Subject: folding survey drone for our catalogue

Hello,

We sell mapping equipment to small surveying offices, fire services and university labs. Next season we want to list a four-rotor GPS survey drone: 1200 mm between opposite motors, with folding arms and blades and a three-axis ball camera. We expect to sell 150 a year. Our customers carry it in an ordinary van, unfold it in a field and do their own simple repairs.

Folded, it must stand on a shelf 900 mm square with 450 mm of headroom. Folding and changing packs must need no tools.

Ready to fly with packs and camera it should weigh 12.73 kg. It should stay up for an hour at an average of 1100 W. With the camera off it should lift a 10 kg payload, at no more than 22 kg take-off mass. For gusts we want 137 N of thrust from each rotor; for noise, no more than 3840 rpm.

It has to use things we already stock:
- a pair of packs, together 44.4 V; each is 22.2 V, 31.5 Ah, 210 x 80 x 78 mm and 2.75 kg
- our zoom and thermal camera module, 72 x 52 x 56 mm and 210 g, which must look from 30 degrees above the horizon to straight down
- our payload plates, which have four M3 holes on 72 x 110 mm

It works outdoors from -20 to 50 °C and will be caught in light rain.

We need a build cost of about 7,000 euros without packs and camera module. If mass and cost pull against each other, tell us what you gave up. Processes and suppliers are up to you.

Regards,
Purchasing, survey equipment

## Design

## What the brief fixes

Opposite motors 1200 mm apart on a square put neighbours 848.5 mm apart. The load cases are:

- **Full thrust:** 4 x 137 = 548 N. That is 2.5 times the weight at 22 kg, and 4.4 g at 12.73 kg.
- **Arm root:** 137 N x 0.294 m = 40 N m at the hinge's stop face.
- **Payload:** 10 kg at 2.5 g, about 250 N on four screws.

## Rotor size against an hour in the air

Hover power follows from disc area. I assume 60 % overall efficiency at 12.73 kg.

| Propeller | Gap between tips | Hover power | Verdict |
|---|---|---|---|
| 610 mm | 239 mm | 1370 W | misses 1100 W |
| 762 mm | 87 mm | 1100 W | chosen |
| 840 mm | 9 mm | 1000 W | tips nearly touch |

The 762 mm carbon propellers should need about 5 N m each for full thrust at 3840 rpm, still to be tested. A direct-drive outrunner gives 3 N m lasting and 5 N m peak. Torque follows thrust, so hovering at 22 kg takes 54/137 x 5 = 2 N m. At 125 rpm per volt, 5 N m draws about 65 A, within the 80 A controller. The controller sits under its motor, where air enters through the pod's floor and leaves under the bell.

## Folding onto a 900 mm shelf

| Arm | Result | Verdict |
|---|---|---|
| Folding down | motor is 287 mm from a hinge 262 mm up, so it meets the floor | fails |
| Folding sideways | about 770 x 740 mm over the stowed blades | chosen |

Both arms of a flank swing in one plane and would collide. The front arm therefore goes first, 138 degrees, and lies along the shell. The rear arm stops at 117 degrees, outside it.

In flight, thrust presses the socket's upper edge on the hinge block and pulls on two 6 mm pins at the lower ears, 32 mm below. That is 40.3 N m / 0.032 m = 1.26 kN, or 22 MPa of shear in each pin. Bending is harder on the fold pin: 630 N x 10 mm from ear to bush, on 21 mm³, is about 300 MPa, against over 1000 MPa at yield for hardened steel. The sharp step at the pin's thread isn't in that sum: it needs a radius, and its fatigue has to be worked out. A sprung lock pin rides up a 30 degree ramp and drops in by itself; a knob lifts it. Disc springs press the knuckle on a friction washer with 1200 N, meant to give 3 N m; whether that holds a folded arm in a van has to be tested.

The arm is a bought 30 x 27 mm carbon tube. At the socket's mouth it sees 137 N x 251 mm / 912 mm³ = 38 MPa.

## A deep frame under the packs

Two 1.5 mm plates stand 35 mm apart on milled webs. One 3 mm plate would weigh the same as the pair, but bend some 400 times more easily.

The payload holes are 110 mm apart, so two inner trusses run at 55 mm each side of the middle. The payload's standoffs screw straight into them, and the packs' tray sits on the same line. With payload and packs at 2.5 g, each truss takes about 14.5 N m; over 31 mm between chords of 12 mm² that is 39 MPa, against some 500 MPa at yield.

The packs lie side by side, 161 mm wide, and lift through an opening of 262 x 166 mm. The hatch hooks under the front edge and closes with one D-ring screw.

## Camera, legs and links

The ball is 118 mm across and clears the floor by at least 36 mm, with its snout turned down. Three direct-drive gimbal motors turn it. Four damping balls of 1.5 N/mm under 0.73 kg give about 14 Hz, well below the 30 Hz at which the rotors turn in a hover.

Lattice legs bolt under the hinge blocks, so landing loads go into the same blocks as thrust. The feet stand about 600 x 524 mm apart. The steering compass is in the GNSS receiver behind the packs, about 75 mm from the nearest motor leads; its error at full current has to be measured. Two rod antennas point down and outward from the tail.

## Materials and processes at 150 a year

Mass decides the plates. Laser-cut 7075 is cheaper, but frame plates, tray and leg cheeks would weigh 1.10 kg in it. Carbon laminate has a little over half of aluminium's density and brings them to 0.64 kg, so I gave up the cheaper plates. The payload and damper plates stay aluminium, because carbon would save only 20 g there. Cost rules out injection moulds for the large covers.

| Pieces | Material | Process, and what it asks |
|---|---|---|
| Frame plates, tray; leg cheeks | carbon laminate | water-jet cut, so flat; 1.5 mm, cheeks 2 mm; glass outer plies keep the carbon off the aluminium |
| Payload and damper plates | 7075-T6 | laser cut, so flat; 1.5 mm |
| Rails, hinge blocks, sockets, motor mounts, hubs, antenna block | 7075-T6 | milled; inside corners rounded for the cutter |
| Motor base and bell | 7075-T6 | turned |
| Motor shaft | stainless 303 | turned, journal ground |
| Fold and lock pins | stainless 420 | turned, hardened, ground |
| Shell, hatch | ASA | vacuum-formed; skirt draft 3 degrees |
| Antenna towers | resin | printed |
| Hatch frame, yoke, pan arm | ASA | printed |
| Ball halves, lamp lenses | polycarbonate | injection-moulded; drafted, even walls |
| Gasket, pads | foam | die-cut |
| Tubes, blades, stators, magnet rings, bearings, most electronics | – | bought |

## Leads through the hinges

The packs work in series through a 200 A fuse and feed a power board under the tray. Each arm has two 4.2 mm supply leads and one signal lead. They make a loose turn behind the hinge, which gives 52 mm for the 50 mm that the fold takes, and run inside the tube. So small a reserve has to be tried on a first arm, and the turn lengthened if it pulls. Rubber bushes line the edges.

## Assembly and repair

1. Build each hinge, then screw blocks and rails to the lower plate.
2. Add legs, antenna block, fuse and radios; close with the upper plate.
3. Clamp in the finished arms; fit the shell with its 16 screws.
4. Lower power board, flight controller and tray through the hatch opening.
5. Hang the gimbal; load the packs; fit the propellers last.

With the tray out, power board and flight controller lie open. The fuse needs the shell off, and the link radio the upper plate as well. So boards, and blades on one bolt each, are simple repairs; the fuse behind 16 screws isn't, and needs a quicker way in.

## Check against the brief

| Target | Verdict |
|---|---|
| 1200 mm between opposite motors | met: each 600 mm from the middle |
| Shelf 900 x 900 x 450 mm | met: about 770 x 740 x 383 mm |
| No tools to fold or change packs | met: knobs, D-ring, straps, pull-tab plugs |
| 12.73 kg ready to fly | missed: estimated 13.8 kg, even with carbon plates and cheeks |
| 10 kg payload within 22 kg | missed: 8.9 kg. Thrust and trusses carry 10 kg, but take-off mass is then 23.1 kg |
| One hour at 1100 W | power missed: about 1240 W at 13.8 kg. From 1399 Wh that gives 68 min to empty packs, 54 min with a fifth in reserve; to be tested |
| 137 N per rotor at 3840 rpm | to be tested: it takes the motor's whole peak torque, and the limit on the current allows it for 5 s, then only 82 N for a minute |
| Stocked packs, camera, payload pattern | met: drawn for 210 x 80 x 78 mm, 72 x 52 x 56 mm and four M3 on 72 x 110 mm |
| View from 30 degrees up to straight down | partly missed: tilt runs from 45 up to 95 down, and at 30 up the sight line clears the nose by about 5 degrees, but the tail and the four arm roots block it. Clearing the arms takes a ball over 200 mm lower on legs as much longer, and the shelf leaves only 67 mm. The view over the nose passes through the 87 mm between the front propellers' tips, so blades show at the sides of a wide picture: is it enough for you, with the aircraft turned to its subject? |
| -20 to 50 °C, light rain | to be tested: gasket, screened vents and the bell's narrow gap are the defence against rain. Cold packs give less, so flight time has to be measured at -20 °C, and the heat of motors and controllers at 50 °C |
| 7,000 euros | not costed, which has to be done before release; served by formed covers and printed small parts, while the carbon plates and cheeks work against it |

Full thrust draws over 200 A once losses are counted, above the fuse's lasting rating, so it is for seconds only. A fuse that opens or a motor that burns out in the air drops the aircraft, so the flight controller allows 5 s above the motors' lasting 3 N m. It then holds each motor to 3 N m, about 39 A, and allows the next burst after a minute. Held back like this, the four draw about 100 A from the packs, which fuse and plugs bear lastingly, and still give 4 x 82 = 329 N against the 216 N that 22 kg weighs. Whether a hot fuse, hot motors and the packs' protection boards bear the 5 s has to be tested.

Weak spots that remain:

- Lock clearances of 0.04 and 0.05 mm let the motor swing about 0.6 mm.
- The fixed legs and the two rod antennas stand in the camera's level view at six headings; can you work round them?
- Only unplugging a pack, under the hatch, isolates the aircraft. An isolating plug within reach from outside has to be added.
- The moulds for ball and lenses must be spread over small numbers.

The extra 1.1 kg can't stay, because payload and power hang on it too. How to save it has to be worked out, beginning with the milled arm parts, and it will raise the build cost.

To Purchasing: the model that follows still weighs 13.8 kg. Please don't release it until the limit on the current is tested, the other open points are settled and the weight is down to 12.73 kg. The camera's view holds it up too, until we have your answer.

design.py (build123d, millimetres) builds the pieces and their assembly, and ends with product, the parts list, where each made piece names the folder of its shop programs. Its other words: bodies: what moves as one, the first standing still; joins: how the copies of a body hold; joints: a tree, each at 0 in the pose drawn; after: joints that move first; holds_by: the pair that keeps a setting, or hand, or load; flexible: thin and springy; stops: copies that meet at the end of a range; springs: their two ends; cables: drawn only; order: each copy with the way it comes from, and how far; show: about six seconds of the product at work; carries: the load of its use; yearly: how many are made in a year; spec: the ratings, loads, sizes and flows of such a product; drives: what moves each axis; tools: tool points with their payload; balances: it walks, flies, swims or balances; tolerances: datums, sizes and fits that matter, by piece. Part 1 of 4:

FILE: design.py
"""GPS quadcopter survey drone: 1200 mm wheelbase, folding arms and blades, three-axis ball camera. The nose points to -x."""

import functools
from math import asin, atan2, cos, degrees, hypot, radians, sin, sqrt, tan

from build123d import *


# ---- Layout
WHEELBASE = 1200
MOTOR_XY = WHEELBASE / 2 / sqrt(2)
ARM_ANGLE = 52.5  # from the long axis
ARM_Z = 262.5
ROOT_S = -294  # the hinge's stop face, along the arm from its motor
CORNERS = [(-1, -1), (1, -1), (1, 1), (-1, 1)]
CORNER_NAMES = ["front left", "rear left", "rear right", "front right"]
HANDS = [sx * sy for sx, sy in CORNERS]  # 1: hinge on the arm's +y side, rotor clockwise from above
ROTOR_ANGLES = [-42, 38, -34, 35]

# ---- Holes and screws
CLEAR = {2.5: 2.9, 3: 3.4, 4: 4.5}
PITCH = {2.5: 0.45, 3: 0.5, 4: 0.7, 5: 0.8}
CAP_HEADS = {2.5: (4.5, 2.5, 2), 3: (5.5, 3, 2.5), 4: (7, 4, 3)}  # ISO 4762: across, high, key
BUTTON_HEADS = {2.5: (4.7, 1.4, 1.5), 3: (5.7, 1.65, 2), 4: (7.6, 2.2, 2.5), 5: (9.5, 2.75, 3)}  # ISO 7380
TAP_DEPTH, PILOT_DEPTH = 9, 11  # blind M3 holes
LEAD_IN = 0.3
# rubber grommets: hole, bore, panel, flange's diameter and thickness
SHELL_GROMMET, LEAD_GROMMET, ROLL_GROMMET = (8, 5, 1.5, 12, 1.8), (12, 8, 1.5, 16, 2), (25, 19, 2, 31, 2)

# ---- Shell, formed ASA here
WALL = 1.6
SKIRT_Z, CREASE_Z, DECK_Z, DECK_EDGE = 244, 288, 371, 2.5
# z, half length, half width, shoulder's side at the knob and at the hinge, blend radius to the end and to the flank
LEVELS = [(SKIRT_Z, 214, 122, -35, 35, 62, 70), (CREASE_Z, 211.7, 119.7, -32.7, 32.7, 64, 72), (376, 146, 91.5, 6, 30, 40, 50)]
RAMP_S, RAMP_Z, RAMP_EDGE = -262, 287, 5  # the shoulder's back starts level here
RAMP = [(710, 7.5), (175, 16.5), (57, 51), (195, 12.5)]  # and sweeps up to the deck: radius, angle
TIP_X, LOBE_R = -5, 9  # the shoulder's end and the lobe over the fold pin, from the stop face
NOTCH_X, NOTCH_Z = -20, 281
OPENING, OPENING_X = (262, 166, 14), -7  # length, width, corner radius
USB_X, USB_NOTCH = 93, (16, 12)
BUTTON_HOLE, BUTTON_HEAD, BUTTON_LIFT, RIVET_NUT_HOLE = 12, 14, 3, 5
BUTTON_WAY = BUTTON_HEAD + 1  # in the shell
SHELL_GAP = 2.5  # between frame and shell, at the screws
GROMMET_SLEEVE = (5.4, 4.2, SHELL_GAP + WALL + SHELL_GROMMET[4], 10.5, 0.6)  # diameter, bore, length, flange's diameter and thickness
TOWER_X, TOWER_Y, TOWER_D, TOWER_Z, TOWER_WALL = 184, 44.5, 54, 382, 1.5
TOWER_HOLE, VENT_D = 46, 7
GLUE_GAP = 0.2

# ---- Hatch
HATCH, HATCH_H, HATCH_WALL, HATCH_DRAFT, HATCH_EDGE = (298, 186, 22), 6.5, 1.8, 12, 4
HATCH_Z = DECK_Z + 0.5
CATCH_X, SCALLOP_R, SCALLOP_Z = 143, 8.5, 2.1
CATCH_HEAD, CATCH_RING = (12, 4), (15.4, 17, 1.5)  # head: diameter, height; its fold-flat ring: width, reach, wire
HATCH_INSIDE = HATCH_Z + HATCH_H - HATCH_WALL
HATCH_RIB, SIDE_RIB, HATCH_PLAY, HATCH_SLIDE, TONGUE_W, TONGUE_LAP = (5, 9), 6, 0.6, 5, 100, 4
GASKET_W, GASKET_T = 5, 8  # squeezed to 5.2 between deck and hatch

# ---- Frame, thin carbon laminate on 7075 webs here
PLATE, GAP = 1.5, 35
PLATE_CORNER, EDGE_BREAK, BROKEN_FROM = 1, 0.3, 15  # the plates' corner radius and chamfer, and the length of rim from which an opening has that chamfer
FLOOR_Z, ROOF_Z = ARM_Z - GAP / 2, ARM_Z + GAP / 2
BELLY_Z, TRAY_Z = FLOOR_Z - PLATE, ROOF_Z + PLATE
FRAME_X, FRAME_Y, FRAME_BLENDS = 209, 117, (67, 75)
RAIL_T, RAIL_CHORD, RAIL_POST, WINDOW_R = 7, 2.5, 8, 5
SIDE_SCREW_X, END_SCREW_Y = 75, 57
SIDE_POSTS, END_POSTS = (-145, -SIDE_SCREW_X, 0, SIDE_SCREW_X, 145), (-106, -END_SCREW_Y, END_SCREW_Y, 106)  # the end rails run up to the hinge blocks
BUTTON_POST = 20
GIMBAL_X = -23
INNER_Y, INNER_T, INNER_CHORD, STRAP_WAY, STRUT, STRUT_R = 55, 6, 2, 2, 2, 2.7  # two trusses carry packs and payload to the end rails
HANGER_X, TRAY_X, INNER_END = (GIMBAL_X - 36, GIMBAL_X + 36), 100, 197
INNER_POSTS = (-INNER_END, -TRAY_X, *HANGER_X, TRAY_X, INNER_END)
HANGERS = [(x, y) for x in HANGER_X for y in (-INNER_Y, INNER_Y)]  # the payload's mount: four M3 on 72 x 110
TRAY_SCREWS = HANGERS + [(sx * TRAY_X, sy * INNER_Y) for sx, sy in CORNERS]
INNER_ENDS = [(sx * INNER_END, sy * INNER_Y) for sx, sy in CORNERS]
SERVICE_WINDOW = (-3, 0, 198, 96)  # over the power board and the flight controller, under the battery tray
TRAY, TRAY_WINDOWS = (209, 158, 6), [(x, y, 38, 46) for x in (-78, -26, 26, 78) for y in (-26, 26)]
UPPER_WINDOWS = [SERVICE_WINDOW] + [(0, y, 48, 36) for y in (-84, 84)] + [
    (x, y, 60, 30) for x in (-122, 122) for y in (-88, 88)] + [(-176, 0, 36, 80), (180, 0, 30, 40)]  # x, y, length, width
VENTS, VENT_SLOT, VENT_PITCH, SCREEN = [(x, y) for x in (-125, 85) for y in (-76, 76)], (56, 9), 13, (66, 30, 0.3)  # two slots under each screen
SHOULDER_WINDOW, LEG_LEAD = (-47, 56, 30), (-48, -11)  # from the stop face: the upper plate's window, and the way down the rear left leg

# ---- Folding joint, about the middle of the stop face
BLOCK_L, BLOCK_W, BLOCK_WALL, BLOCK_FRONT = 76, 60, 7, 5
BLOCK_POSTS = [-8.5, -36, -72]  # the middle one takes the shell's screw
BLOCK_CHORD, BLOCK_WEB = 3, 1.5  # the web between the leg's two brackets takes a landing's shear
DOWEL, DOWEL_X, DOWEL_YS = (3, 6), -3.5, [23 - sx for sx, sy in CORNERS]  # front and rear blocks fit only their own corners
POST_Y = (BLOCK_W - BLOCK_WALL) / 2
PIN_X, PIN_Y, PIN_D, KNUCKLE_R = 7.5, 22, 6, 7.5
EAR_T, LOCK_EAR_R, EAR_GAP = 6, 6.5, 0.3
LATCH_X, LATCH_ANGLE = (11.5, 21), 30  # a ramp on the lock's ear lifts the pin as the arm is swung open
BUSH_D, BUSH_L = 8, 8  # plain bush 6 x 8 x 8
EAR_Z = GAP / 2 - EAR_T
# The fold pin presses two nested disc springs, 1200 N, and so the knuckle on a friction washer: 3 N m, which holds a folded arm against its own weight
FRICTION_WASHER, DISC_SHIM = (15, 6.2, 1), (12, 6.1, 1)  # diameter, bore, thickness
DISC, DISC_TRAVEL, DISC_SEAT = (12.5, 6.2, 0.7, 1), 0.2, (12.7, 1.8)  # DIN 2093 A 12.5: diameter, bore, thickness, free height; its seat: diameter, depth
KNUCKLE_Z = EAR_Z - FRICTION_WASHER[2]
DISC_Z = DISC_SEAT[1] - KNUCKLE_Z - (DISC[2] + DISC[3] - DISC_TRAVEL)
PIN_THREAD, PIN_KEY = (8, 1, 6), (4, 3.5)  # its head: diameter, pitch, length; hexagon socket: across, deep
PIN_SHOULDER = DISC_Z - DISC_SHIM[2]
STOP_GAP = 0.05
CABLE_WAY = 22
TIE_X, TIE, TIE_BUNDLE = -130, (3.6, 1.2), (8.8, 6.2)  # the cable tie's place, its strap, and the three leads inside it
SLACK = [((TIE_X, 0, 2.2 - GAP / 2), (1, 0, 0)), ((-109, 7, -7), (1, 0.4, 1.3)), ((-93, -1, 11), (1, -1.4, 0.6)), ((-74, -17, 4), (1, -0.2, -1)), ((-58, -3, -15), (1, 3.2, -0.8)),
         ((-37, 17, -8), (1, 0.1, 0.5))]  # places and directions of a loose turn that gives the leads 52 mm for the 50 that the fold takes
TUBE_D, TUBE_WALL, TUBE_L, TUBE_X = 30, 1.5, 238, 3
TUBE_BORE, TUBE_LEAD_IN, KEY_HOLE, KEY_IN = 30.1, 0.5, 3.2, 8  # a short screw through one wall clocks each end, and leaves the bore free
SLEEVE_D, SLEEVE_END = 35, 43
LUG_Y, LUG_H, LUG_FILLET, CLAMP_Y, SLIT = 25, 13, 4.2, 21, 1.5
# Folded, the socket's lug meets the block's corner. The front arm goes first and lies along the shell; the rear one stops 16 mm outside it
FRONT_FOLD = 138
REAR_FOLD = 180 - degrees(asin((LUG_Y - PIN_Y) / hypot(PIN_X, BLOCK_W / 2 - PIN_Y)) + atan2(BLOCK_W / 2 - PIN_Y, PIN_X))
FOLDS = [FRONT_FOLD if sx < 0 else REAR_FOLD for sx, sy in CORNERS]
STOP_Y = PIN_Y + 1.5  # where the front blocks' corner is cut back
SOCKET_CLAMPS = [27, 37]
SLIT_SAW = (40, 36, 31)  # diameter, and where its centre stops
LOCK_D, LOCK_NOSE, LOCK_STEM, LOCK_LIFT = 8, 6, 5, 6
LOCK_ROOF, SPRING_L, SPRING_D, SPRING_WIRE, SPRING_FREE, SPRING_COILS = 1.5, 12.5, 7.4, 0.7, 16.5, 5  # 5.6 N seated, 14 N lifted
SPRING_Z = GAP / 2 - LOCK_ROOF - SPRING_L
KNOB_D, KNOB_STEM, KNOB_H, KNOB_CAP, KNOB_SEAT = 19, 13, 21, 4, 11
STOP_SCREW_L, STOP_FLAT = 16, 7

# ---- Legs
LEG_LEAN, CHEEK_T = 2, 2
LEG_TOP, LEG_TIP = (235.5, -377.5, -322), (3, -209.5, -194)  # z, inner and outer edge along the arm
LEG_RAIL, LEG_BAR = 6, 9
LEG_SPACERS = [12, 16, 20, 22, 26]
SPACER_D, FOOT_D, FOOT_BORE, FOOT_L = 6, 14, 5, 11.5
LEG_SCREW_Z = 230
BRACKET_T, BRACKET_FLANGE, BRACKET_H = 8, 6, 18
LEG_SPREAD = 2 * tan(radians(LEG_LEAN))
LEG_GAP = LEG_SPACERS[0] - (FOOT_D - SPACER_D) / 2 * LEG_SPREAD  # between the cheeks, at the floor
SPACER_ZS = [(length - LEG_GAP) / LEG_SPREAD + SPACER_D / 2 for length in LEG_SPACERS]

# ---- Motor mount, about the motor's axis at the height of the arm
POD_D, POD_BOTTOM, POD_TOP, POD_WALL, POD_FLOOR = 92, -11.5, 12.5, 2, 1.5
POD_SCREW_R, POD_BOSS, POD_SINK = 37.5, 11, 8
MOUNT_END, NECK_X, NECK_W, NECK_CHAMFER, NECK_BLEND, PAD_START, PAD_X, PAD_Z = -100, -69, 39, 4.5, 5.4, -57, -29, -19
MOUNT_CLAMPS, MOUNT_SLIT_X = [-88, -78], -71
TUBE_END = ROOT_S + TUBE_X + TUBE_L
NECK_WAY, NECK_DROP, NECK_BUSH = 20, 1, 9  # an XT60 plug passes
AIR_SLOT, AIR_SLOT_Y = (36, 12), 27  # cooling air comes in through the floor and the motor's base, and leaves under the bell's skirt
ESC, ESC_X, ESC_SCREW = (60, 36, 13), 4, 22
# plugs in the controller's inner end: height, then length, width and height of body and of nose
ESC_PLUG, LAMP_PLUG, LAMP_PLUG_Y = (8, (10, 16, 10), (7, 13.5, 7)), (3, (4, 5, 4), (4, 4, 3)), 13
LAMP_X, LAMP, LAMP_WALL, LAMP_SCREW_Y, LAMP_SINK, LAMP_WIRE = (PAD_START + PAD_X) / 2, (26, NECK_W, 10), 1.5, 11, 6, 6
LAMP_BOARD, LAMP_BOARD_R, LAMP_THREAD, LAMP_HOLE, LAMP_PAD_Y = (22, 35, 1.6), 4.5, (5.5, 7), 6.5, 1.8

# ---- Motor, from the pod's rim
BASE_D, BASE_T, BASE_RECESS, BASE_WEB = 87.9, 6, 66, 3
STATOR_D, STATOR_BORE, STATOR_Z, STATOR_H, STATOR_SLOTS, END_TURNS = 81, 30, 9, 15, 36, 4
BEARING, BEARING_RING = (12, 24, 6), 15.8  # 6901
BEARING_ZS = [-BASE_WEB, 21]
TUBE_TOP = BEARING_ZS[1] + BEARING[2]
BEARING_SPACER = (15, 12.2, BEARING_ZS[1] - BEARING_ZS[0] - BEARING[2])  # diameter, bore, length
PHASE_R, PHASE_SEAT = 24.6, (16.5, BASE_WEB - LEAD_GROMMET[2])  # the spot face for the grommet: diameter, depth
PHASE_PLUG, AIR_HOLE, AIR_HOLES = (13, 6), 12, 5  # the plug floats in that grommet and mates as the motor is lowered: diameter, depth in the controller
BELL_D, BELL_Z, BELL_TOP, BELL_T, BELL_EDGE = 89, 1.5, 35, 2, 1.5
RING_D, RING_Z, RING_H, RING_T, MAGNETS, MAGNET_T = 87, 7.5, 18, 1.2, 42, 1.4
FLANGE_D, FLANGE_T, PILOT_H = 38, 3.5, 4
RETAINER_T = 1.2

# ---- Propeller, from the bell's top
PROP_D, PIVOT_R = 762, 40
HUB_D, HUB_T, HUB_SCREW, HUB_W, HUB_END, HUB_SEAT, POST_L = 40, 4, 11, 15, 20, 12.5, 48
HUB_SLOT, CAP_T, CAP_SCREW = (16, 12, 6, 12), 4, 5  # slot: middle, length, width, depth
SHIM_T, ROOT_T, WAVE_GAP, PIVOT_D, PIVOT_L = 1, 8, 0.7, 6, 16
POST_TOP = HUB_SEAT + SHIM_T + ROOT_T + WAVE_GAP
CAP_SINK = (6.2, 1.5)  # counterbore: diameter, depth
PIVOT_Z = POST_TOP + CAP_T + 0.1 - PIVOT_L  # the bolt's shoulder is let into the hub, so that it is in double shear and its thread only holds it down
BLADE_Z = HUB_SEAT + SHIM_T + ROOT_T / 2
# radius, leading edge, trailing edge, thickness, pitch angle: 139 N and 5 N m at 3840 rpm
BLADE = [(44, 8, -8, 6.5, 0), (53, 11, -10.5, 6.3, 2), (63, 14, -18, 5.3, 10), (75, 15.5, -30, 4.4, 15), (90, 16, -41, 4.2, 18), (110, 16, -46, 4.2, 19),
         (140, 16, -44, 4.1, 18), (185, 15.5, -38, 3.8, 14.5), (240, 15, -30, 3.3, 11.5), (305, 14, -20.5, 2.7, 9), (PROP_D / 2, 13, -9, 2, 7.5)]
CAMBER, TRAILING_EDGE, PITCH_AXIS = 0.06, 0.8, -8
ROOT_TAIL = (24, 3.5)  # the eye runs out into the blade as a raised drop: length, end radius
BLADE_FOLD = (116.4, 115.4)  # toward the trailing and the leading edge, until the blade meets the hub's post
BLADE_LAG = {(0, 1): 7}
FRONT_STOW, REAR_STOW = 35, -8  # stowed, a propeller is turned this far outward from its arm, clear of the shell

# ---- Supply and avionics
PACK, PACK_GAP, PAD_T, HANDLE = (210, 80, 78), 1, 4, (60, 20, 8, 1.5)  # webbing handle: length, width, height, thickness
PACK_Z = TRAY_Z + PLATE + PAD_T
STRAP_X, STRAP_W, STRAP_T = 42, 20, 1.5
STOP_D, STOP_TIP, STOP_H, STOP_CONE, PACK_PLAY = 12, 4, 22, 12, 2  # rubber cones lead the packs in
PACK_STOPS = [(sx * (PACK[0] / 2 + PACK_PLAY + STOP_D / 2), sy * 66) for sx, sy in CORNERS]
PLUG_X, PLUG_Y, PLUG, PLUG_SCREW, POLE_Y = -125, 30, (20, 40, 30), 15, 9  # QS10, two 10 mm contacts
PLUG_Z, PLUG_NOSE, PLUG_TAB = 16, 12, (3, 30, 36, 20)  # the socket's mouth over the roof; the plug's pull tab: thickness, width, height, finger hole
FUSE, FUSE_X = (22, 56, 20), -180
FUSE_HOLES = [(FUSE_X, y) for y in (-22, 22)]
BOARD, BOARD_X, BOARD_LIFT = (110, 92, 2), -42, 10
BOARD_R, BOARD_INLET, BOARD_OUTLET_Y = 3, (-45, 12), 33
RADIO_FEED_Y, PILOT_FEED_YS, STOP_FEED_Y = 18, (6, -13), -3.5  # sockets in the board's rear edge
TERMINAL = (13, 5, 2.54, 1.5)  # press-fit power terminal: side, pins a row, their pitch and hole
BOARD_HOLES = [(sx * 28, sy * 41) for sx, sy in CORNERS]
PILOT, PILOT_X, PILOT_PAD = (56, 48, 22), 66, 3
RADIO, RADIO_X = (64, 50, 20), 146
RADIO_HOLES = [(RADIO_X + sx * 26, sy * 19) for sx, sy in CORNERS]
GNSS, GNSS_X = (40, 50, 12), 136
RECEIVER, RECEIVER_AT = (34, 20, 9), (150, -39)
USB_PORT = (14, 24, 10.5)
USB_SCREWS = [(USB_X, -FRAME_Y + y) for y in (11.5, 19.5)]
HELIX_D, HELIX_H, HELIX_LEG, HELIX_LIFT = 28, 58, 9, 35
PAYLOAD_LEAD, PAYLOAD_PORT, PORT_NOSE, PORT_SCREW = (GIMBAL_X, 66), (30, 14, 9), (12, 6.5), 11  # socket in the belly: case; its nose: diameter, length

# ---- Rod antennas
ROD_FOOT, ROD_DIP, ROD_L = (219, 11, 232), 44, 260
ROD_WAY = (cos(radians(ARM_ANGLE)) * cos(radians(ROD_DIP)), sin(radians(ARM_ANGLE)) * cos(radians(ROD_DIP)), -sin(radians(ROD_DIP)))
ROD_BLOCK, ROD_FLANGE, COAX_X = (208, 227, 38, 18), (186, 6), 194  # block: from x, to x, width, height
ROD_THREAD, COAX_WAY = (8, 1, 11.5, 13.5), (13, 4.5)  # thread: diameter, pitch, depth, pilot's depth; way: width, depth
ROD_SCREWS = [(193, y) for y in (-13, 13)]
TNC = (11.1, 0.907, 2, 9)  # 7/16-28 UNEF socket: diameter, pitch, its flange, its length
ROD_KNUCKLE = (29, 19, 13)  # from the seat, diameter, width
ROD_COVER, COVER_SCREWS, COVER_THREAD = (215, 226, 34), [(221.5, y) for y in (-12, 12)], (4.3, 5.1)  # from x, to x, width; depth of thread and pilot

# ---- Gimbal, about the ball's centre
BALL_Z, BALL_R, BALL_WALL, BALL_FLAT = 99, 59, 2, 50
BALL_FILLET, WELL_WALL, WELL_FILLET = BALL_WALL / 2, 1.5, 0.8  # inside corners are rounded with half their wall
SNOUT_D, SNOUT_X, BEZEL_D, BEZEL_T = 72, -52, 66, 1.5
BEZEL_X, LENS_X = SNOUT_X + 1.75, SNOUT_X + 4.7
WINDOWS = [(12, 28), (-16, 18)]  # height and diameter: zoom and thermal lens
CAMERA, CAMERA_SCREW_Z = (72, 52, 56), 22
SMALL_MOTOR, PAN_MOTOR = (32, 18, 6, 18), (47, 24, 12.5, 28)  # diameter, length, bore, screw circle
SLIP_RING = (12, 19, 21)  # diameter, length, flange
YOKE_GAP, YOKE_R, YOKE_W, YOKE_H, YOKE_CAP, YOKE_HUB = 1, 65, 58, 26, 42, 36
ROLL_X, ROLL_D, ROLL_END, ROLL_FACE = 82, 38, 110, 112
ROLL_STOP, ROLL_LUG = 48, (12, 8, 3)  # a lug on the yoke runs in a notch of the pan arm: its half angle, its root's length, the notch's depth
TILT_BEARING, TILT_HEAD = (10, 19, 5), 28  # 6800
TILT_PLAY = 0.02  # the tilt motor locates the ball, so the idler bearing floats: its greased pin, 10 f7, slides in by hand
PAN_ARM_W, PAN_HUB_D, PAN_HUB_H, PRINT_WALL = 26, 48, 20, 2.5
HANGER_L, MOUNT_T, DAMPER_XY = 35, 1.5, 32
DAMPER_D, DAMPER_H, DAMPER_NECK, DAMPER_FLANGE, DAMPER_WALL = 17, 15, 8, (12, 2), 1.2  # hollow balls of 1.5 N/mm: 15 Hz under the gimbal
PAYLOAD_Z = BELLY_Z - HANGER_L
DAMPER_PLATE_Z = PAYLOAD_Z + DAMPER_H
PAN_Z = DAMPER_PLATE_Z - PAN_MOTOR[1] - BALL_Z
PAN_ARM = [(86, 12), (ROLL_END, 12), (ROLL_END, 52), (40, PAN_Z - 2), (10, PAN_Z - 2), (10, PAN_Z - PAN_HUB_H + 1), (32, PAN_Z - PAN_HUB_H + 1), (86, 41)]

UP = (Align.CENTER, Align.CENTER, Align.MIN)
DOWN = (Align.CENTER, Align.CENTER, Align.MAX)


# ---- Places

def arm_at(k):
    """On the floor under motor k; x runs outward along the arm."""
    sx, sy = CORNERS[k]
    return Location((sx * MOTOR_XY, sy * MOTOR_XY, 0), degrees(atan2(sy * sin(radians(ARM_ANGLE)), sx * cos(radians(ARM_ANGLE)))))


def root_at(k, x=0, y=0, z=0):
    """From the middle of arm k's stop face, with y toward its fold pin."""
    return arm_at(k) * Pos(ROOT_S + x, HANDS[k] * y, ARM_Z + z)


def root_xy(k, x, y):
    p = root_at(k, x, y).position
    return p.X, p.Y


def pod_at(k, x=0, y=0, z=0):
    return arm_at(k) * Pos(x, y, ARM_Z + z)


def rotor_at(k, z=0):
    return Location((*(s * MOTOR_XY for s in CORNERS[k]), ARM_Z + POD_TOP + z), ROTOR_ANGLES[k])


def pivot_at(k, j, z):
    return rotor_at(k, BELL_TOP + z) * Rot(0, 0, 180 * j) * Pos(PIVOT_R, 0, 0)


def ball_at(x=0, y=0, z=0):
    return Pos(GIMBAL_X + x, y, BALL_Z + z)


def facing(at, way):
    """At that point, with z along way."""
    return Plane(at, z_dir=way).location


def square(circle):
    """Four holes on that circle, at 45 degrees."""
    return [(sx * circle / sqrt(8), sy * circle / sqrt(8)) for sx, sy in CORNERS]


def leg_edges(z):
    """The inner and the outer edge of a leg at that height, along the arm."""
    f = (z - LEG_TIP[0]) / (LEG_TOP[0] - LEG_TIP[0])
    return tuple(a + (b - a) * f for a, b in zip(LEG_TIP[1:], LEG_TOP[1:]))


def leg_half(z):
    return (LEG_GAP + LEG_SPREAD * z) / 2


BLOCK_SCREWS = [root_xy(k, x, side * POST_Y) for k in range(4) for x in BLOCK_POSTS for side in (-1, 1)]
SIDE_SCREWS = [(x, side * (FRAME_Y - RAIL_T / 2)) for side in (-1, 1) for x in SIDE_POSTS]
END_SCREWS = [(side * (FRAME_X - RAIL_T / 2), y) for side in (-1, 1) for y in END_POSTS]
RAIL_SCREWS = SIDE_SCREWS + END_SCREWS + INNER_ENDS
BELLY_SCREWS = [root_xy(k, BLOCK_POSTS[0], side * POST_Y) for k in range(4) for side in (-1, 1)] + RAIL_SCREWS + TRAY_SCREWS[len(HANGERS):]
DOWELS = [root_at(k, DOWEL_X, side * DOWEL_YS[k], BELLY_Z - ARM_Z) for k in range(4) for side in (1, -1)]
COAX_HOLES = [(COAX_X, 0), root_xy(1, *LEG_LEAD)]
PORT_SCREWS = [(PAYLOAD_LEAD[0] + dx, PAYLOAD_LEAD[1]) for dx in (-PORT_SCREW, PORT_SCREW)]
SHELL_SCREWS = [root_at(k, BLOCK_POSTS[1], side * BLOCK_W / 2) * Rot(-90 * side * HANDS[k], 0, 0) for k in range(4) for side in (-1, 1)] + [
    facing((sx * SIDE_SCREW_X, sy * FRAME_Y, ARM_Z), (0, sy, 0)) for sx, sy in CORNERS] + [
    facing((sx * FRAME_X, sy * END_SCREW_Y, ARM_Z), (sx, 0, 0)) for sx, sy in CORNERS]
TIES = [root_at(k, TIE_X, 0, -GAP / 2) for k in range(4)]
HELIX_LEGS = [(TOWER_X + dx, side * TOWER_Y) for side in (-1, 1) for dx in (-HELIX_LEG, HELIX_LEG)]
PLUG_SCREWS = [(PLUG_X + dx, side * PLUG_Y) for side in (-1, 1) for dx in (-PLUG_SCREW, PLUG_SCREW)]
DAMPERS = [(sx * DAMPER_XY, sy * DAMPER_XY) for sx, sy in CORNERS]
SPACER_PLACES = [(sum(leg_edges(z)) / 2, z) for z in SPACER_ZS]
ROD_PLACES = [Plane((ROD_FOOT[0], side * ROD_FOOT[1], ROD_FOOT[2]), x_dir=(-side * ROD_WAY[1], ROD_WAY[0], 0), z_dir=(ROD_WAY[0], side * ROD_WAY[1], ROD_WAY[2])).location for side in (-1, 1)]


def tapped(*places, d=3, depth=TAP_DEPTH, pilot=PILOT_DEPTH):
    """Blind tapped holes below these places in the part being built, with the pilot drill's run-out."""
    return [place * Solid.make_cylinder(r, h, Plane.XY.offset(-h)) for place in places for r, h in ((d / 2, depth), ((d - PITCH[d]) / 2, pilot))]


def lead_ins(*places, d, size=LEAD_IN):
    """Chamfers in the mouths of the bores below these places."""
    return [place * Solid.make_cone(d / 2, d / 2 + size, size, Plane.XY.offset(-size)) for place in places]


def turned(profile):
    """A body of revolution about z from its (radius, z) corners."""
    with BuildPart() as body:
        with BuildSketch(Plane.XZ) as section:
            Polygon(*profile, align=None)
        revolve(section.sketch, axis=Axis.Z)
    return body.part


def handed(part, hand):
    return part if hand > 0 else mirror(part, Plane.XZ)


# ---- Shell, towers and hatch

def star(half_length, half_width, knob_side, hinge_side, end_blend, flank_blend, reach):
    """The body's plan: a rectangle that blends into four shoulders."""
    with BuildSketch() as plan:
        Rectangle(2 * half_length, 2 * half_width)
        for k in range(4):
            with Locations(arm_at(k) * Pos(reach, HANDS[k] * (knob_side + hinge_side) / 2)):
                Rectangle(230, hinge_side - knob_side, align=(Align.MAX, Align.CENTER))
        fillet([v for v in plan.vertices() if abs(abs(v.Y) - half_width) < 1e-4], flank_blend)
        fillet([v for v in plan.vertices() if abs(abs(v.X) - half_length) < 1e-4], end_blend)
    return plan.sketch


@functools.cache
def hull(inset=0.0, below=0):
    """The solid under the shell's skin, or under a skin that lies inset further in; below carries the skirt on down."""
    rows = [tuple(a + (a - b) * below / (CREASE_Z - SKIRT_Z) for a, b in zip(*LEVELS[:2])), *LEVELS[1:]]
    slants = [(1, 1, 1, 0), (1.05, 1, 1, 0.3), (1.25, 1.05, 1.1, 0)]  # a leaning wall is wider in plan, and its crease lies lower inside
    sections = [Pos(0, 0, z - inset * drop) * star(a - inset * p, b - inset * q, knob + inset * r, hinge - inset, end + inset, flank + inset,
                                    RAMP_S - 6 - (z - SKIRT_Z) / 16 - inset)
                for (z, a, b, knob, hinge, end, flank), (p, q, r, drop) in zip(rows, slants)]
    with BuildPart() as body:
        loft(sections, ruled=True)
        for k in range(4):
            with BuildSketch(Plane(arm_at(k) * Plane.XZ.location).offset(-70)):
                with BuildLine():
                    back = start = Line((RAMP_S + 12, RAMP_Z - inset), (RAMP_S, RAMP_Z - inset))
                    for radius, angle in RAMP:
                        back = JernArc(back @ 1, back % 1, radius + inset, -angle)
                    Polyline(back @ 1, (RAMP_S + 12, (back @ 1).Y), start @ 0)
                make_face()
            extrude(amount=140, mode=Mode.SUBTRACT)
        backs = [f for f in body.faces().filter_by(GeomType.CYLINDER) if abs(f.axis_of_rotation.direction.Z) < 1e-6]
        fillet([e for f in backs for e in f.edges() if abs((e @ 1 - e @ 0).Z) > 0.01], RAMP_EDGE - inset)
        split(bisect_by=Plane.XY.offset(DECK_Z - inset), keep=Keep.BOTTOM)
        fillet(body.faces().sort_by(Axis.Z)[-1].edges(), DECK_EDGE - inset)
    return body.part


def shoulder_trim(k):
    """What the router takes off the end of shoulder k, seen from above."""
    with BuildSketch() as trim:
        with Locations((TIP_X, 0)):
            Rectangle(50, 100, align=(Align.MIN, Align.CENTER))
        with Locations((TIP_X, HANDS[k] * (PIN_Y + 2))):
            SlotOverall(2 * (PIN_X + LOBE_R - 2 - TIP_X), 2 * LOBE_R + 6, mode=Mode.SUBTRACT)
        fillet([v for v in trim.vertices() if abs(v.X - TIP_X) < 1e-4 and abs(v.Y) < 20], 5.5)
    return arm_at(k) * Pos(ROOT_S, 0) * trim.sketch


@functools.cache
def make_shell():
    outside, inside, trims = hull(), hull(WALL, 2), [shoulder_trim(k) for k in range(4)]
    with BuildPart() as shell:
        add(outside)
        add(inside, mode=Mode.SUBTRACT)
        for k in range(4):
            extrude(trims[k], amount=DECK_Z, mode=Mode.SUBTRACT)
            with Locations(root_at(k, NOTCH_X, BLOCK_W / 2, NOTCH_Z - ARM_Z)):  # room for the folded arm
                Box(50, 20, 50, align=(Align.MIN, Align.CENTER, Align.MAX), mode=Mode.SUBTRACT)
        with BuildSketch(Plane.XY.offset(DECK_Z + 1)), Locations((OPENING_X, 0)):
            RectangleRounded(*OPENING)
        extrude(amount=-6, mode=Mode.SUBTRACT)
        with Locations((TOWER_X, -TOWER_Y, CREASE_Z - 6), (TOWER_X, TOWER_Y, CREASE_Z - 6)):
            Cylinder(TOWER_HOLE / 2, 100, align=UP, mode=Mode.SUBTRACT)
        with Locations((USB_X, -FRAME_Y - 4, SKIRT_Z + USB_NOTCH[1])):
            Box(USB_NOTCH[0], 12, 30, align=DOWN, mode=Mode.SUBTRACT)
        with Locations(*SHELL_SCREWS):
            Cylinder(SHELL_GROMMET[0] / 2, 8, align=UP, mode=Mode.SUBTRACT)
        with Locations(facing((FRAME_X, 0, ARM_Z), (1, 0, 0))):
            Cylinder(BUTTON_WAY / 2, 8, align=UP, mode=Mode.SUBTRACT)
        with Locations((CATCH_X, 0, DECK_Z)):  # rivet nut for the catch
            Cylinder(RIVET_NUT_HOLE / 2, 8, mode=Mode.SUBTRACT)
    return shell.part


def make_tower(side):
    """The left one carries the vent."""
    out = Vector(LEVELS[2][0] - LEVELS[1][0], 0, LEVELS[1][1] - LEVELS[2][1]).normalized()  # square to the tail's slope
    seat, collar, spigot_start, spigot_end = (Pos(out * d) * hull() for d in (GLUE_GAP, 3, 1.5, -WALL - 1.5))
    at = (TOWER_X, side * TOWER_Y, CREASE_Z - 2)
    with BuildPart() as tower:
        with Locations(at):
            Cylinder(TOWER_D / 2, TOWER_Z - at[2], align=UP)
        fillet(tower.edges().sort_by(Axis.Z)[-1], 1.5)
        add(Pos(at) * Solid.make_cylinder(TOWER_D / 2 - TOWER_WALL, TOWER_Z - TOWER_WALL - at[2]) - collar, mode=Mode.SUBTRACT)
        add(seat, mode=Mode.SUBTRACT)
        add((Pos(at) * Solid.make_cylinder(TOWER_HOLE / 2 - 0.3, 90) & spigot_start) - spigot_end)  # spigot
        with Locations(at):
            Cylinder(TOWER_HOLE / 2 - 0.3 - TOWER_WALL, TOWER_Z - TOWER_WALL - at[2], align=UP, mode=Mode.SUBTRACT)
        if side < 0:
            with Locations((*at[:2], TOWER_Z)):
                Cylinder(2.1, 6, mode=Mode.SUBTRACT)
    return tower.part


def lid(inset=0.0, below=0):
    """The solid under the hatch's skin, from its rim."""
    length, width, corner = HATCH
    grow = below * tan(radians(HATCH_DRAFT)) - inset
    with BuildPart() as body:
        with BuildSketch(Plane.XY.offset(-below)):
            RectangleRounded(length + 2 * grow, width + 2 * grow, corner + grow)
        extrude(amount=HATCH_H - inset + below, taper=HATCH_DRAFT)
        fillet(body.edges().group_by(Axis.Z)[-1], HATCH_EDGE - inset)
        with BuildSketch(Plane.XY.offset(SCALLOP_Z - inset)):
            with Locations((CATCH_X + 10, 0)):
                SlotCenterToCenter(20, 2 * (SCALLOP_R + 0.6 * inset))
        extrude(amount=HATCH_H, taper=-30, mode=Mode.SUBTRACT)
    return body.part


def make_hatch():
    outside, inside = lid(), lid(HATCH_WALL, 2)
    with BuildPart() as hatch:
        add(outside)
        fillet([e for e in hatch.edges().filter_by(Axis.Y) if abs(e.center().Z - SCALLOP_Z) < 1e-4], HATCH_WALL)
        add(inside, mode=Mode.SUBTRACT)
        with Locations((CATCH_X, 0, 0)):
            Cylinder(CLEAR[3] / 2, 20, mode=Mode.SUBTRACT)
    return hatch.part


def make_hatch_frame():
    """Stiffens the hatch against its gasket and hooks under the opening's front."""
    (length, width, corner), (rib, depth) = OPENING, HATCH_RIB
    front, drop = -length / 2, HATCH_INSIDE - GLUE_GAP - (DECK_Z - WALL) + 0.2
    with BuildPart() as frame:
        with BuildSketch(), Locations((-HATCH_SLIDE / 2, 0)):
            for inset, mode in ((HATCH_PLAY, Mode.ADD), (HATCH_PLAY + rib, Mode.SUBTRACT)):
                RectangleRounded(length - HATCH_SLIDE - 2 * inset, width - 2 * inset, corner - inset, mode=mode)
        extrude(amount=-depth)
        with Locations((-HATCH_SLIDE / 2, 0, -SIDE_RIB)):  # room for swollen packs and their straps
            Box(length - HATCH_SLIDE - 2 * corner, width, depth, align=DOWN, mode=Mode.SUBTRACT)
        with BuildSketch(Plane.XZ.offset(-TONGUE_W / 2)):
            Polygon((front + rib, -drop), (front + 1.5 - TONGUE_LAP, -drop), (front - TONGUE_LAP, -drop - 1), (front - TONGUE_LAP, -depth), (front + rib, -depth), align=None)
        extrude(amount=TONGUE_W)
    return frame.part


def grommet_sleeve_profile():
    d, bore, length, flange, thick = GROMMET_SLEEVE
    return [(bore / 2, 0), (d / 2, 0), (d / 2, length), (flange / 2, length), (flange / 2, length + thick), (bore / 2, length + thick)]


def make_grommet_sleeve():
    """Takes the shell screw's preload past the rubber."""
    return turned(grommet_sleeve_profile())


def make_hatch_gasket():
    length, width, corner = OPENING
    with BuildPart() as gasket:
        with BuildSketch():
            RectangleRounded(length + 2 + 2 * GASKET_W, width + 2 + 2 * GASKET_W, corner + 1 + GASKET_W)
            RectangleRounded(length + 2, width + 2, corner + 1, mode=Mode.SUBTRACT)
        extrude(amount=GASKET_T)
    return gasket.part


# ---- Frame

def frame_plan():
    """The outline of both plates, with the holes that they share. The lobes shut the fold pins in."""
    outline = star(FRAME_X, FRAME_Y, -BLOCK_W / 2, BLOCK_W / 2, *FRAME_BLENDS, ROOT_S)
    with BuildSketch() as plan:
        add(outline)
        fillet(plan.vertices().sort_by_distance((0, 0, 0))[-8:], PLATE_CORNER)
        for k in range(4):
            with Locations(Pos(0, 0, -ARM_Z) * root_at(k, 0, PIN_Y)):
                SlotOverall(2 * (PIN_X + KNUCKLE_R - 1), 2 * (KNUCKLE_R - 1))
        with Locations(*BLOCK_SCREWS, *RAIL_SCREWS, *TRAY_SCREWS):
            Circle(CLEAR[3] / 2, mode=Mode.SUBTRACT)
    return plan.sketch


def open_edges(plate):
    """Where hands, straps and leads meet a plate: its outline and all openings but the holes of screws and dowels, on both faces."""
    return [edge for face in plate.faces().filter_by(Plane.XY) for rim in face.wires() if rim.length > BROKEN_FROM for edge in rim.edges()]


def make_lower_plate():
    plan = frame_plan()
    with BuildPart() as plate:
        with BuildSketch():
            add(plan)
            with Locations(*VENTS), GridLocations(0, VENT_PITCH, 1, 2):
                SlotOverall(*VENT_SLOT, mode=Mode.SUBTRACT)
            with Locations(*[(BOARD_X + x, y) for x, y in BOARD_HOLES], *RADIO_HOLES, *FUSE_HOLES, *USB_SCREWS, *PORT_SCREWS, *ROD_SCREWS):
                Circle(CLEAR[3] / 2, mode=Mode.SUBTRACT)
            with Locations(*COAX_HOLES):
                Circle(SHELL_GROMMET[0] / 2, mode=Mode.SUBTRACT)
            with Locations(PAYLOAD_LEAD):
                Circle(PORT_NOSE[0] / 2 + 0.3, mode=Mode.SUBTRACT)
            with Locations(*[root_xy(k, PIN_X, PIN_Y) for k in range(4)]):  # for the key that sets the fold's friction
                Circle(PIN_KEY[0] / 2 + 0.7, mode=Mode.SUBTRACT)
            with Locations(*[Pos(0, 0, -BELLY_Z) * place for place in DOWELS[::2]]):  # a hole and a slot for each block's dowels
                Circle(DOWEL[0] / 2 + 0.1, mode=Mode.SUBTRACT)
            with Locations(*[Pos(0, 0, -BELLY_Z) * place for place in DOWELS[1::2]]):
                SlotCenterToCenter(1, DOWEL[0] + 0.2, rotation=90, mode=Mode.SUBTRACT)
            with Locations(*[Pos(0, 0, -FLOOR_Z) * place for place in TIES]), GridLocations(0, TIE_BUNDLE[0] + TIE[1], 1, 2):
                SlotOverall(TIE[0] + 3, TIE[1] + 1, mode=Mode.SUBTRACT)
        extrude(amount=PLATE)
        chamfer(open_edges(plate), EDGE_BREAK)
    return plate.part


def make_upper_plate():
    plan = frame_plan()
    with BuildPart() as plate:
        with BuildSketch():
            add(plan)
            for x, y, length, width in UPPER_WINDOWS:
                with Locations((x, y)):
                    RectangleRounded(length, width, 8, mode=Mode.SUBTRACT)
            with Locations(*[Pos(0, 0, -ARM_Z) * root_at(k, SHOULDER_WINDOW[0]) for k in range(4)]):
                RectangleRounded(*SHOULDER_WINDOW[1:], 8, mode=Mode.SUBTRACT)
            with Locations(*[(sx * STRAP_X, sy * (PACK[1] + PACK_GAP / 2 + STRAP_T / 2)) for sx, sy in CORNERS]):
                SlotOverall(STRAP_W + 5, 3, mode=Mode.SUBTRACT)
            with Locations((PLUG_X, -PLUG_Y), (PLUG_X, PLUG_Y)):
                RectangleRounded(PLUG[0] + 0.6, PLUG[1] + 0.6, 2, mode=Mode.SUBTRACT)
            with Locations(*PACK_STOPS, *HELIX_LEGS, *PLUG_SCREWS):
                Circle(CLEAR[3] / 2, mode=Mode.SUBTRACT)
        extrude(amount=PLATE)
        chamfer(open_edges(plate), EDGE_BREAK)
    return plate.part


def make_battery_tray():
    """Comes out through the hatch, and so lays the boards open.."""
    with BuildPart() as tray:
        with BuildSketch():
            RectangleRounded(*TRAY)
            for x, y, length, width in TRAY_WINDOWS:
                with Locations((x, y)):
                    RectangleRounded(length, width, 8, mode=Mode.SUBTRACT)
            with Locations(*TRAY_SCREWS):
                Circle(CLEAR[3] / 2, mode=Mode.SUBTRACT)
        extrude(amount=PLATE)
    return tray.part


def strutted(*joints):
    """The three-cornered windows of a truss's bay, whose struts run from joint to joint."""
    xs, ys = zip(*joints)
    with BuildSketch() as bay:
        with Locations((min(xs), min(ys))):
            Rectangle(max(xs) - min(xs), max(ys) - min(ys), align=(Align.MIN, Align.MIN))
        for (x0, y0), (x1, y1) in zip(joints, joints[1:]):
            with Locations(((x0 + x1) / 2, (y0 + y1) / 2)):
                Rectangle(hypot(x1 - x0, y1 - y0) + 4 * STRUT, STRUT, rotation=degrees(atan2(y1 - y0, x1 - x0)), mode=Mode.SUBTRACT)
        fillet(bay.vertices(), STRUT_R)
    return bay.sketch


def rail(screw, posts, braced=False):
    """A web between the plates, flat in xy with its outer face on z = 0. The shell's screws go in at x = +-screw; posts maps each post's place to its width.
    The outer bays of a braced rail have a strut."""
    xs, high = sorted(posts), GAP / 2 - RAIL_CHORD
    bays = [(a + posts[a] / 2, b - posts[b] / 2) for a, b in zip(xs, xs[1:])]
    trusses = [strutted((side * bays[-1][0], -high), (side * bays[-1][1], high)) for side in (-1, 1) if braced]
    with BuildPart() as web:
        with BuildSketch():
            Rectangle(2 * xs[-1] + RAIL_POST, GAP)
            for a, b in bays[1:-1] if braced else bays:
                with Locations(((a + b) / 2, 0)):
                    RectangleRounded(b - a, 2 * high, WINDOW_R, mode=Mode.SUBTRACT)
            for windows in trusses:
                add(windows, mode=Mode.SUBTRACT)
            with GridLocations(2 * screw, 0, 2, 1):
                Circle(2, mode=Mode.SUBTRACT)
        extrude(amount=-RAIL_T)
    return web.part


def rail_holes(xs, thick=RAIL_T):
    return [facing((x, side * GAP / 2, -thick / 2), (0, side, 0)) for x in xs for side in (-1, 1)]


def make_side_rail():
    blank = rail(SIDE_SCREW_X, dict.fromkeys(SIDE_POSTS, RAIL_POST))
    with BuildPart() as web:
        add(blank)
        add(tapped(*rail_holes(SIDE_POSTS)), mode=Mode.SUBTRACT)
    return web.part


def make_end_rail():
    blank = rail(END_SCREW_Y, {0: BUTTON_POST, **dict.fromkeys(END_POSTS, RAIL_POST)}, braced=True)
    with BuildPart() as web:
        add(blank)
        add(tapped(*rail_holes(END_POSTS)), mode=Mode.SUBTRACT)
        Cylinder(BUTTON_HOLE / 2, 3 * RAIL_T, mode=Mode.SUBTRACT)  # M12 x 0.75 for a 12 mm panel button
    return web.part


def make_inner_rail():
    """A truss from end rail to end rail, flat in xy with y up. Its top chord lies low, so that the packs' straps pass over it.."""
    low, high = INNER_CHORD - GAP / 2, GAP / 2 - STRAP_WAY - INNER_CHORD
    bays = [(a + RAIL_POST / 2, b - RAIL_POST / 2) for a, b in zip(INNER_POSTS, INNER_POSTS[1:])]
    trusses = [strutted((a, low), ((a + b) / 2, high), (b, low)) if b - a > GAP else strutted((a, high), (b, low)) for a, b in bays]
    with BuildPart() as web:
        with BuildSketch():
            Rectangle(2 * INNER_END + RAIL_POST, GAP)
            for (a, b), windows in zip(bays, trusses):
                add(windows, mode=Mode.SUBTRACT)
                with Locations(((a + b) / 2, GAP / 2 - STRAP_WAY)):
                    RectangleRounded(b - a, 3 * STRUT_R, STRUT_R, align=(Align.CENTER, Align.MIN), mode=Mode.SUBTRACT)
        extrude(amount=-INNER_T)
        add(tapped(*rail_holes(INNER_POSTS, INNER_T)), mode=Mode.SUBTRACT)
    return web.part


def make_battery_pad():
    """Covers the tray and its screws' heads, so that no metal touches the packs.."""
    with BuildPart() as pad:
        with BuildSketch():
            RectangleRounded(*TRAY)
        extrude(amount=PAD_T)
    return pad.part


def make_pilot_pad():
    with BuildPart() as pad:
        with BuildSketch():
            RectangleRounded(PILOT[0] - 4, PILOT[1] - 4, 4)
        extrude(amount=PILOT_PAD)
    return pad.part


def make_antenna_block():
    """Carries both rod antennas under the tail; its origin is on the belly, over the aircraft's middle."""
    x0, x1, width, height = ROD_BLOCK
    seats = [Pos(0, 0, -BELLY_Z) * place for place in ROD_PLACES]
    with BuildPart() as block:
        with Locations((x0, 0, 0)):
            Box(x1 - x0, width, height, align=(Align.MIN, Align.CENTER, Align.MAX))
        with Locations((ROD_FLANGE[0], 0, 0)):
            Box(x0 - ROD_FLANGE[0], width, ROD_FLANGE[1], align=(Align.MIN, Align.CENTER, Align.MAX))
        with Locations(*seats):
            Box(90, 90, 40, align=UP, mode=Mode.SUBTRACT)
            Cylinder(ROD_THREAD[0] / 2, ROD_THREAD[2], align=DOWN, mode=Mode.SUBTRACT)  # M8 x 1 for the antennas' sockets
            Cylinder((ROD_THREAD[0] - ROD_THREAD[1]) / 2, ROD_THREAD[3], align=DOWN, mode=Mode.SUBTRACT)
        with BuildSketch():  # way for the two coaxial leads
            with Locations(((COAX_X + x0 + 4) / 2, 0)):
                SlotCenterToCenter(x0 + 4 - COAX_X, COAX_WAY[0])
        extrude(amount=-COAX_WAY[1], mode=Mode.SUBTRACT)
        with Locations(*ROD_SCREWS):
            Cylinder(1.5, 20, mode=Mode.SUBTRACT)
        add(tapped(*[Pos(x, y) for x, y in COVER_SCREWS], d=2.5, depth=COVER_THREAD[0], pilot=COVER_THREAD[1]), mode=Mode.SUBTRACT)
    return block.part


def make_antenna_cover():
    """Shuts the leads' way where the block stands out behind the skirt."""
    x0, x1, width = ROD_COVER
    with BuildPart() as cover:
        with BuildSketch():
            with Locations(((x0 + x1) / 2, 0)):
                RectangleRounded(x1 - x0, width, 2)
            with Locations(*COVER_SCREWS):
                Circle(CLEAR[2.5] / 2, mode=Mode.SUBTRACT)
        extrude(amount=PLATE)
    return cover.part


# ---- Folding joint

def fold_stop():
    """How far behind the stop face a front block's corner stands, so that the socket's lug meets it fully folded."""
    a = radians(FRONT_FOLD)
    return ((LUG_Y - PIN_Y) - (BLOCK_W / 2 - PIN_Y) * cos(a)) / sin(a) - PIN_X


def lock_ear_side():
    """The lock's ear with its ramp, as (x, z) corners."""
    start, end = LATCH_X
    return [(0, -GAP / 2), (end, -GAP / 2), (end, -EAR_Z - (end - start) * tan(radians(LATCH_ANGLE))), (start, -EAR_Z), (0, -EAR_Z)]

def make_hinge_block(k):
    with BuildPart() as block:
        with BuildSketch(Plane.XY.offset(-GAP / 2)):
            Rectangle(BLOCK_L, BLOCK_W, align=(Align.MAX, Align.CENTER))
            with Locations((-BLOCK_FRONT, 0)):
                RectangleRounded(2 * BLOCK_L, BLOCK_W - 2 * BLOCK_WALL, 6, align=(Align.MAX, Align.CENTER), mode=Mode.SUBTRACT)
        extrude(amount=GAP)
        for z, bore in ((EAR_Z, PIN_D), (-GAP / 2, PIN_THREAD[0])):  # two ears for the fold pin, the lower one tapped M8 x 1
            with BuildSketch(Plane.XY.offset(z)):
                with Locations((0, PIN_Y)):
                    Rectangle(PIN_X, 2 * KNUCKLE_R, align=(Align.MIN, Align.CENTER))
                with Locations((PIN_X, PIN_Y)):
                    Circle(KNUCKLE_R)
                    Circle(bore / 2, mode=Mode.SUBTRACT)
            extrude(amount=EAR_T)
        with BuildSketch(Plane.XZ.offset(PIN_Y)):
            Polygon(*lock_ear_side(), align=None)
        extrude(amount=LOCK_EAR_R, both=True)
        with Locations((PIN_X, -PIN_Y, -EAR_Z)):
            Cylinder(LOCK_NOSE / 2, EAR_T, align=DOWN, mode=Mode.SUBTRACT)
        add(lead_ins(Pos(PIN_X, -PIN_Y, -EAR_Z), d=LOCK_NOSE), mode=Mode.SUBTRACT)
        with BuildSketch(Plane.YZ):
            Circle(CABLE_WAY / 2)
        extrude(amount=-BLOCK_FRONT - 2, mode=Mode.SUBTRACT)
        if FOLDS[k] > REAR_FOLD:
            with BuildSketch(Plane.YZ):  # the corner that stops the folded arm
                with Locations((STOP_Y, 0)):
                    RectangleRounded(20, 2 * EAR_Z, 3.2, align=(Align.MIN, Align.CENTER))
            extrude(amount=-fold_stop(), mode=Mode.SUBTRACT)
        for a, b, depth in zip(BLOCK_POSTS, BLOCK_POSTS[1:], (BLOCK_W / 2, BLOCK_WALL - BLOCK_WEB)):  # a window and a pocket in each flank
            for side in (-1, 1):
                with BuildSketch(Plane.XZ.offset(side * BLOCK_W / 2)), Locations(((a + b) / 2, 0)):
                    RectangleRounded(a - b - RAIL_POST, GAP - 2 * BLOCK_CHORD, WINDOW_R)
                extrude(amount=-side * depth, mode=Mode.SUBTRACT)
        with Locations(facing((BLOCK_POSTS[1], 0, 0), (0, 1, 0))):
            Cylinder(2, BLOCK_W, mode=Mode.SUBTRACT)
        with Locations(*[(DOWEL_X, side * DOWEL_YS[k], -GAP / 2) for side in (-1, 1)]):
            Cylinder(DOWEL[0] / 2, DOWEL[1] - 0.5, align=UP, mode=Mode.SUBTRACT)
        add(tapped(*[facing((x, sy * POST_Y, sz * GAP / 2), (0, 0, sz)) for x in BLOCK_POSTS for sy, sz in CORNERS]), mode=Mode.SUBTRACT)
    return handed(block.part, HANDS[k])


def fold_pin_profile():
    (d, pitch, length), stem, top = PIN_THREAD, (PIN_D - 0.02) / 2, GAP / 2 - 0.5
    end = PIN_SHOULDER - length
    return [(0, end), (d / 2 - 0.6 * pitch, end), (d / 2, end + 0.6 * pitch), (d / 2, PIN_SHOULDER - 0.3), (d / 2 - 0.3, PIN_SHOULDER), (stem, PIN_SHOULDER), (stem, top - 0.6), (stem - 0.6, top), (0, top)]


def make_fold_pin():
    blank, (key, depth) = turned(fold_pin_profile()), PIN_KEY
    with BuildPart() as pin:
        add(blank)
        with BuildSketch(Plane.XY.offset(PIN_SHOULDER - PIN_THREAD[2])):
            RegularPolygon(key / 2 + 0.025, 6, major_radius=False)
        extrude(amount=depth, mode=Mode.SUBTRACT)
        with Locations((0, 0, PIN_SHOULDER - PIN_THREAD[2])):  # room for the broach's chips
            Cylinder(key / 2, depth + 0.5, align=UP, mode=Mode.SUBTRACT)
    return pin.part


def clamp_section(sides):
    """A sleeve for the arm tube with a lug on those sides."""
    with BuildSketch() as section:
        Circle(SLEEVE_D / 2)
        for side in sides:
            with Locations((side * LUG_Y / 2, 0)):
                Rectangle(LUG_Y, LUG_H)
        fillet([v for v in section.vertices() if abs(abs(v.Y) - LUG_H / 2) < 1e-4 and abs(v.X) < LUG_Y - 1], LUG_FILLET)
    return section.sketch


def clamp_holes(places):
    """Spot face, clearance above the slit and thread below it."""
    return [Pos(x, y, z) * Solid.make_cylinder(d / 2, h) for x, y in places for d, z, h in ((6, LUG_H / 2, 10), (CLEAR[3], 0, 10), (3, -SLEEVE_D / 2, SLEEVE_D / 2))]


def make_arm_socket(hand=1):
    section, waist = clamp_section([1]), PIN_Y - KNUCKLE_R - EAR_GAP
    depth = 2 * (KNUCKLE_R - STOP_GAP)
    with BuildPart() as socket:
        with BuildSketch(Plane.XY.offset(-KNUCKLE_Z)):
            with Locations((PIN_X, 0)):
                SlotCenterToCenter(2 * PIN_Y, depth, rotation=90)
        extrude(amount=2 * KNUCKLE_Z)
        with Locations((PIN_X, 0, 0)):
            Box(depth, 2 * waist, GAP)
        with BuildSketch(Plane.XY.offset(KNUCKLE_Z)):  # the lock's barrel
            with Locations((PIN_X, -(PIN_Y + depth / 2) / 2)):
                SlotOverall(PIN_Y + depth / 2, depth, rotation=90)
        extrude(amount=GAP / 2 - KNUCKLE_Z)
        extrude(Plane.YZ.offset(PIN_X + depth / 2) * section, amount=SLEEVE_END - PIN_X - depth / 2)
        with BuildSketch(Plane.XY.offset(-LUG_H / 2)) as lug:  # the lug runs into the knuckle
            with Locations((PIN_X, PIN_Y)):
                Circle(depth / 2)
            with Locations((PIN_X, 0)):
                Rectangle(depth, LUG_Y, align=(Align.MIN, Align.MIN))
            fillet([v for v in lug.vertices() if abs(v.Y - LUG_Y) < 1e-4 and v.X < PIN_X + depth / 2], 3.2)
            Rectangle(2 * PIN_X + depth, 2 * BLOCK_W, mode=Mode.INTERSECT)
        extrude(amount=LUG_H)
        split(bisect_by=Plane((0, -PIN_Y - STOP_FLAT, 0), z_dir=(0, 1, 0)))  # seat of the stop screw's nut
        with BuildSketch(Plane.YZ.offset(TUBE_X)):
            Circle(TUBE_BORE / 2)
        extrude(amount=SLEEVE_END, mode=Mode.SUBTRACT)
        with BuildSketch(Plane.YZ):
            Circle(CABLE_WAY / 2)
        extrude(amount=TUBE_X, mode=Mode.SUBTRACT)
        with BuildSketch(Plane.XY.offset(-SLIT / 2)):
            SlotCenterPoint((SLEEVE_END + 20, SLIT_SAW[2]), SLIT_SAW[1:], SLIT_SAW[0])
        extrude(amount=SLIT, mode=Mode.SUBTRACT)
        add(clamp_holes([(x, CLAMP_Y) for x in SOCKET_CLAMPS]), mode=Mode.SUBTRACT)
        with Locations((PIN_X, PIN_Y, -KNUCKLE_Z)):
            Cylinder(BUSH_D / 2, GAP, align=UP, mode=Mode.SUBTRACT)
            Cylinder(DISC_SEAT[0] / 2, DISC_SEAT[1], align=UP, mode=Mode.SUBTRACT)
        with Locations((PIN_X, -PIN_Y, GAP / 2 - LOCK_ROOF)):
            Cylinder(LOCK_D / 2, GAP, align=DOWN, mode=Mode.SUBTRACT)
            Cylinder(LOCK_STEM / 2 + 0.1, GAP, mode=Mode.SUBTRACT)
        with Locations(facing((PIN_X, -PIN_Y, 0), (0, -1, 0))):
            Cylinder(1.5, 10, align=UP, mode=Mode.SUBTRACT)
        with Locations((TUBE_X + KEY_IN, 0, 0)):
            Cylinder(1.5, GAP, align=DOWN, mode=Mode.SUBTRACT)
        add(lead_ins(facing((SLEEVE_END, 0, 0), (1, 0, 0)), d=TUBE_BORE, size=TUBE_LEAD_IN), mode=Mode.SUBTRACT)
        add(lead_ins(Pos(PIN_X, PIN_Y, KNUCKLE_Z), facing((PIN_X, PIN_Y, DISC_SEAT[1] - KNUCKLE_Z), (0, 0, -1)), d=BUSH_D), mode=Mode.SUBTRACT)
        add(lead_ins(facing((PIN_X, -PIN_Y, -KNUCKLE_Z), (0, 0, -1)), d=LOCK_D), mode=Mode.SUBTRACT)
    return handed(socket.part, hand)


def lock_pin_profile():
    body, nose, stem, top = (LOCK_D - 0.05) / 2, (LOCK_NOSE - 0.04) / 2, LOCK_STEM / 2, GAP / 2 + KNOB_H
    tip, waist, seat = 0.5 - GAP / 2, -1.5 - LOCK_LIFT, GAP / 2 + KNOB_SEAT
    return [(0, tip), (nose - 0.8, tip), (nose, tip + 0.8), (nose, -KNUCKLE_Z), (body, -KNUCKLE_Z), (body, waist), (nose, waist), (nose, 1.8), (body, 1.8),
            (body, SPRING_Z), (stem, SPRING_Z), (stem, seat), (1.55, seat), (1.55, seat + 1.6), (2, seat + 1.6), (2, top - 0.5), (1.5, top), (0, top)]


def make_lock_pin():
    return turned(lock_pin_profile())


def lock_knob_profile():
    stem, cap = KNOB_STEM / 2, KNOB_D / 2
    return [(LOCK_STEM / 2 + 0.1, 0), (stem - 0.4, 0), (stem, 0.4), (stem, KNOB_H - KNOB_CAP - 1), (cap, KNOB_H - KNOB_CAP), (cap, KNOB_H - 0.8), (cap - 0.8, KNOB_H),
            (2, KNOB_H), (2, KNOB_SEAT), (LOCK_STEM / 2 + 0.1, KNOB_SEAT)]


def make_lock_knob():
    return turned(lock_knob_profile())


def make_lock_spring():
    return make_sleeve(SPRING_D, SPRING_D - 2 * SPRING_WIRE, SPRING_L)


def make_arm_tube():
    with BuildPart() as tube:
        with BuildSketch(Plane.YZ):
            Circle(TUBE_D / 2)
            Circle(TUBE_D / 2 - TUBE_WALL, mode=Mode.SUBTRACT)
        extrude(amount=TUBE_L)
        with Locations((KEY_IN, 0, 0), (TUBE_L - KEY_IN, 0, 0)):
            Cylinder(KEY_HOLE / 2, TUBE_D, align=DOWN, mode=Mode.SUBTRACT)
    return tube.part


# ---- Legs

def make_leg_cheek():
    """Flat in xy: x along the arm from the motor, y the height."""
    def bay(z0, z1):
        (a0, b0), (a1, b1) = leg_edges(z0), leg_edges(z1)
        return [(a0 + inner, z0), (b0 - outer, z0), (b1 - outer, z1), (a1 + inner, z1)]

    inner, outer = (LEG_RAIL * sqrt(1 + ((a - b) / (LEG_TOP[0] - LEG_TIP[0])) ** 2) for a, b in zip(LEG_TOP[1:], LEG_TIP[1:]))
    stations = [SPACER_ZS[0] + 16, *SPACER_ZS[1:], LEG_SCREW_Z - 1.5]
    with BuildPart() as cheek:
        with BuildSketch() as plan:
            Polygon((LEG_TIP[1], LEG_TIP[0]), (LEG_TIP[2], LEG_TIP[0]), (LEG_TOP[2], LEG_TOP[0]), (LEG_TOP[1], LEG_TOP[0]), align=None)
            fillet(plan.vertices(), 2)
            for i, (z0, z1) in enumerate(zip(stations, stations[1:])):
                corners = bay(z0 + LEG_BAR / 2, z1 - LEG_BAR / 2)
                with BuildSketch(mode=Mode.SUBTRACT) as window:
                    Polygon(*corners, align=None)
                    if i > 2:  # the wide bays keep a middle bar
                        Polygon(*[(sum(leg_edges(z)) / 2 + dx, z) for z, dx in ((z0, -3.5), (z0, 3.5), (z1, 3.5), (z1, -3.5))], align=None, mode=Mode.SUBTRACT)
                    fillet(window.vertices(), 1.2 if i == 0 else 2.5)
            with Locations(*SPACER_PLACES):
                Circle(CLEAR[3] / 2, mode=Mode.SUBTRACT)
            with Locations(*[(ROOT_S + x, LEG_SCREW_Z) for x in BLOCK_POSTS[1:]]):
                Circle(CLEAR[4] / 2, mode=Mode.SUBTRACT)
        extrude(amount=CHEEK_T)
    return cheek.part
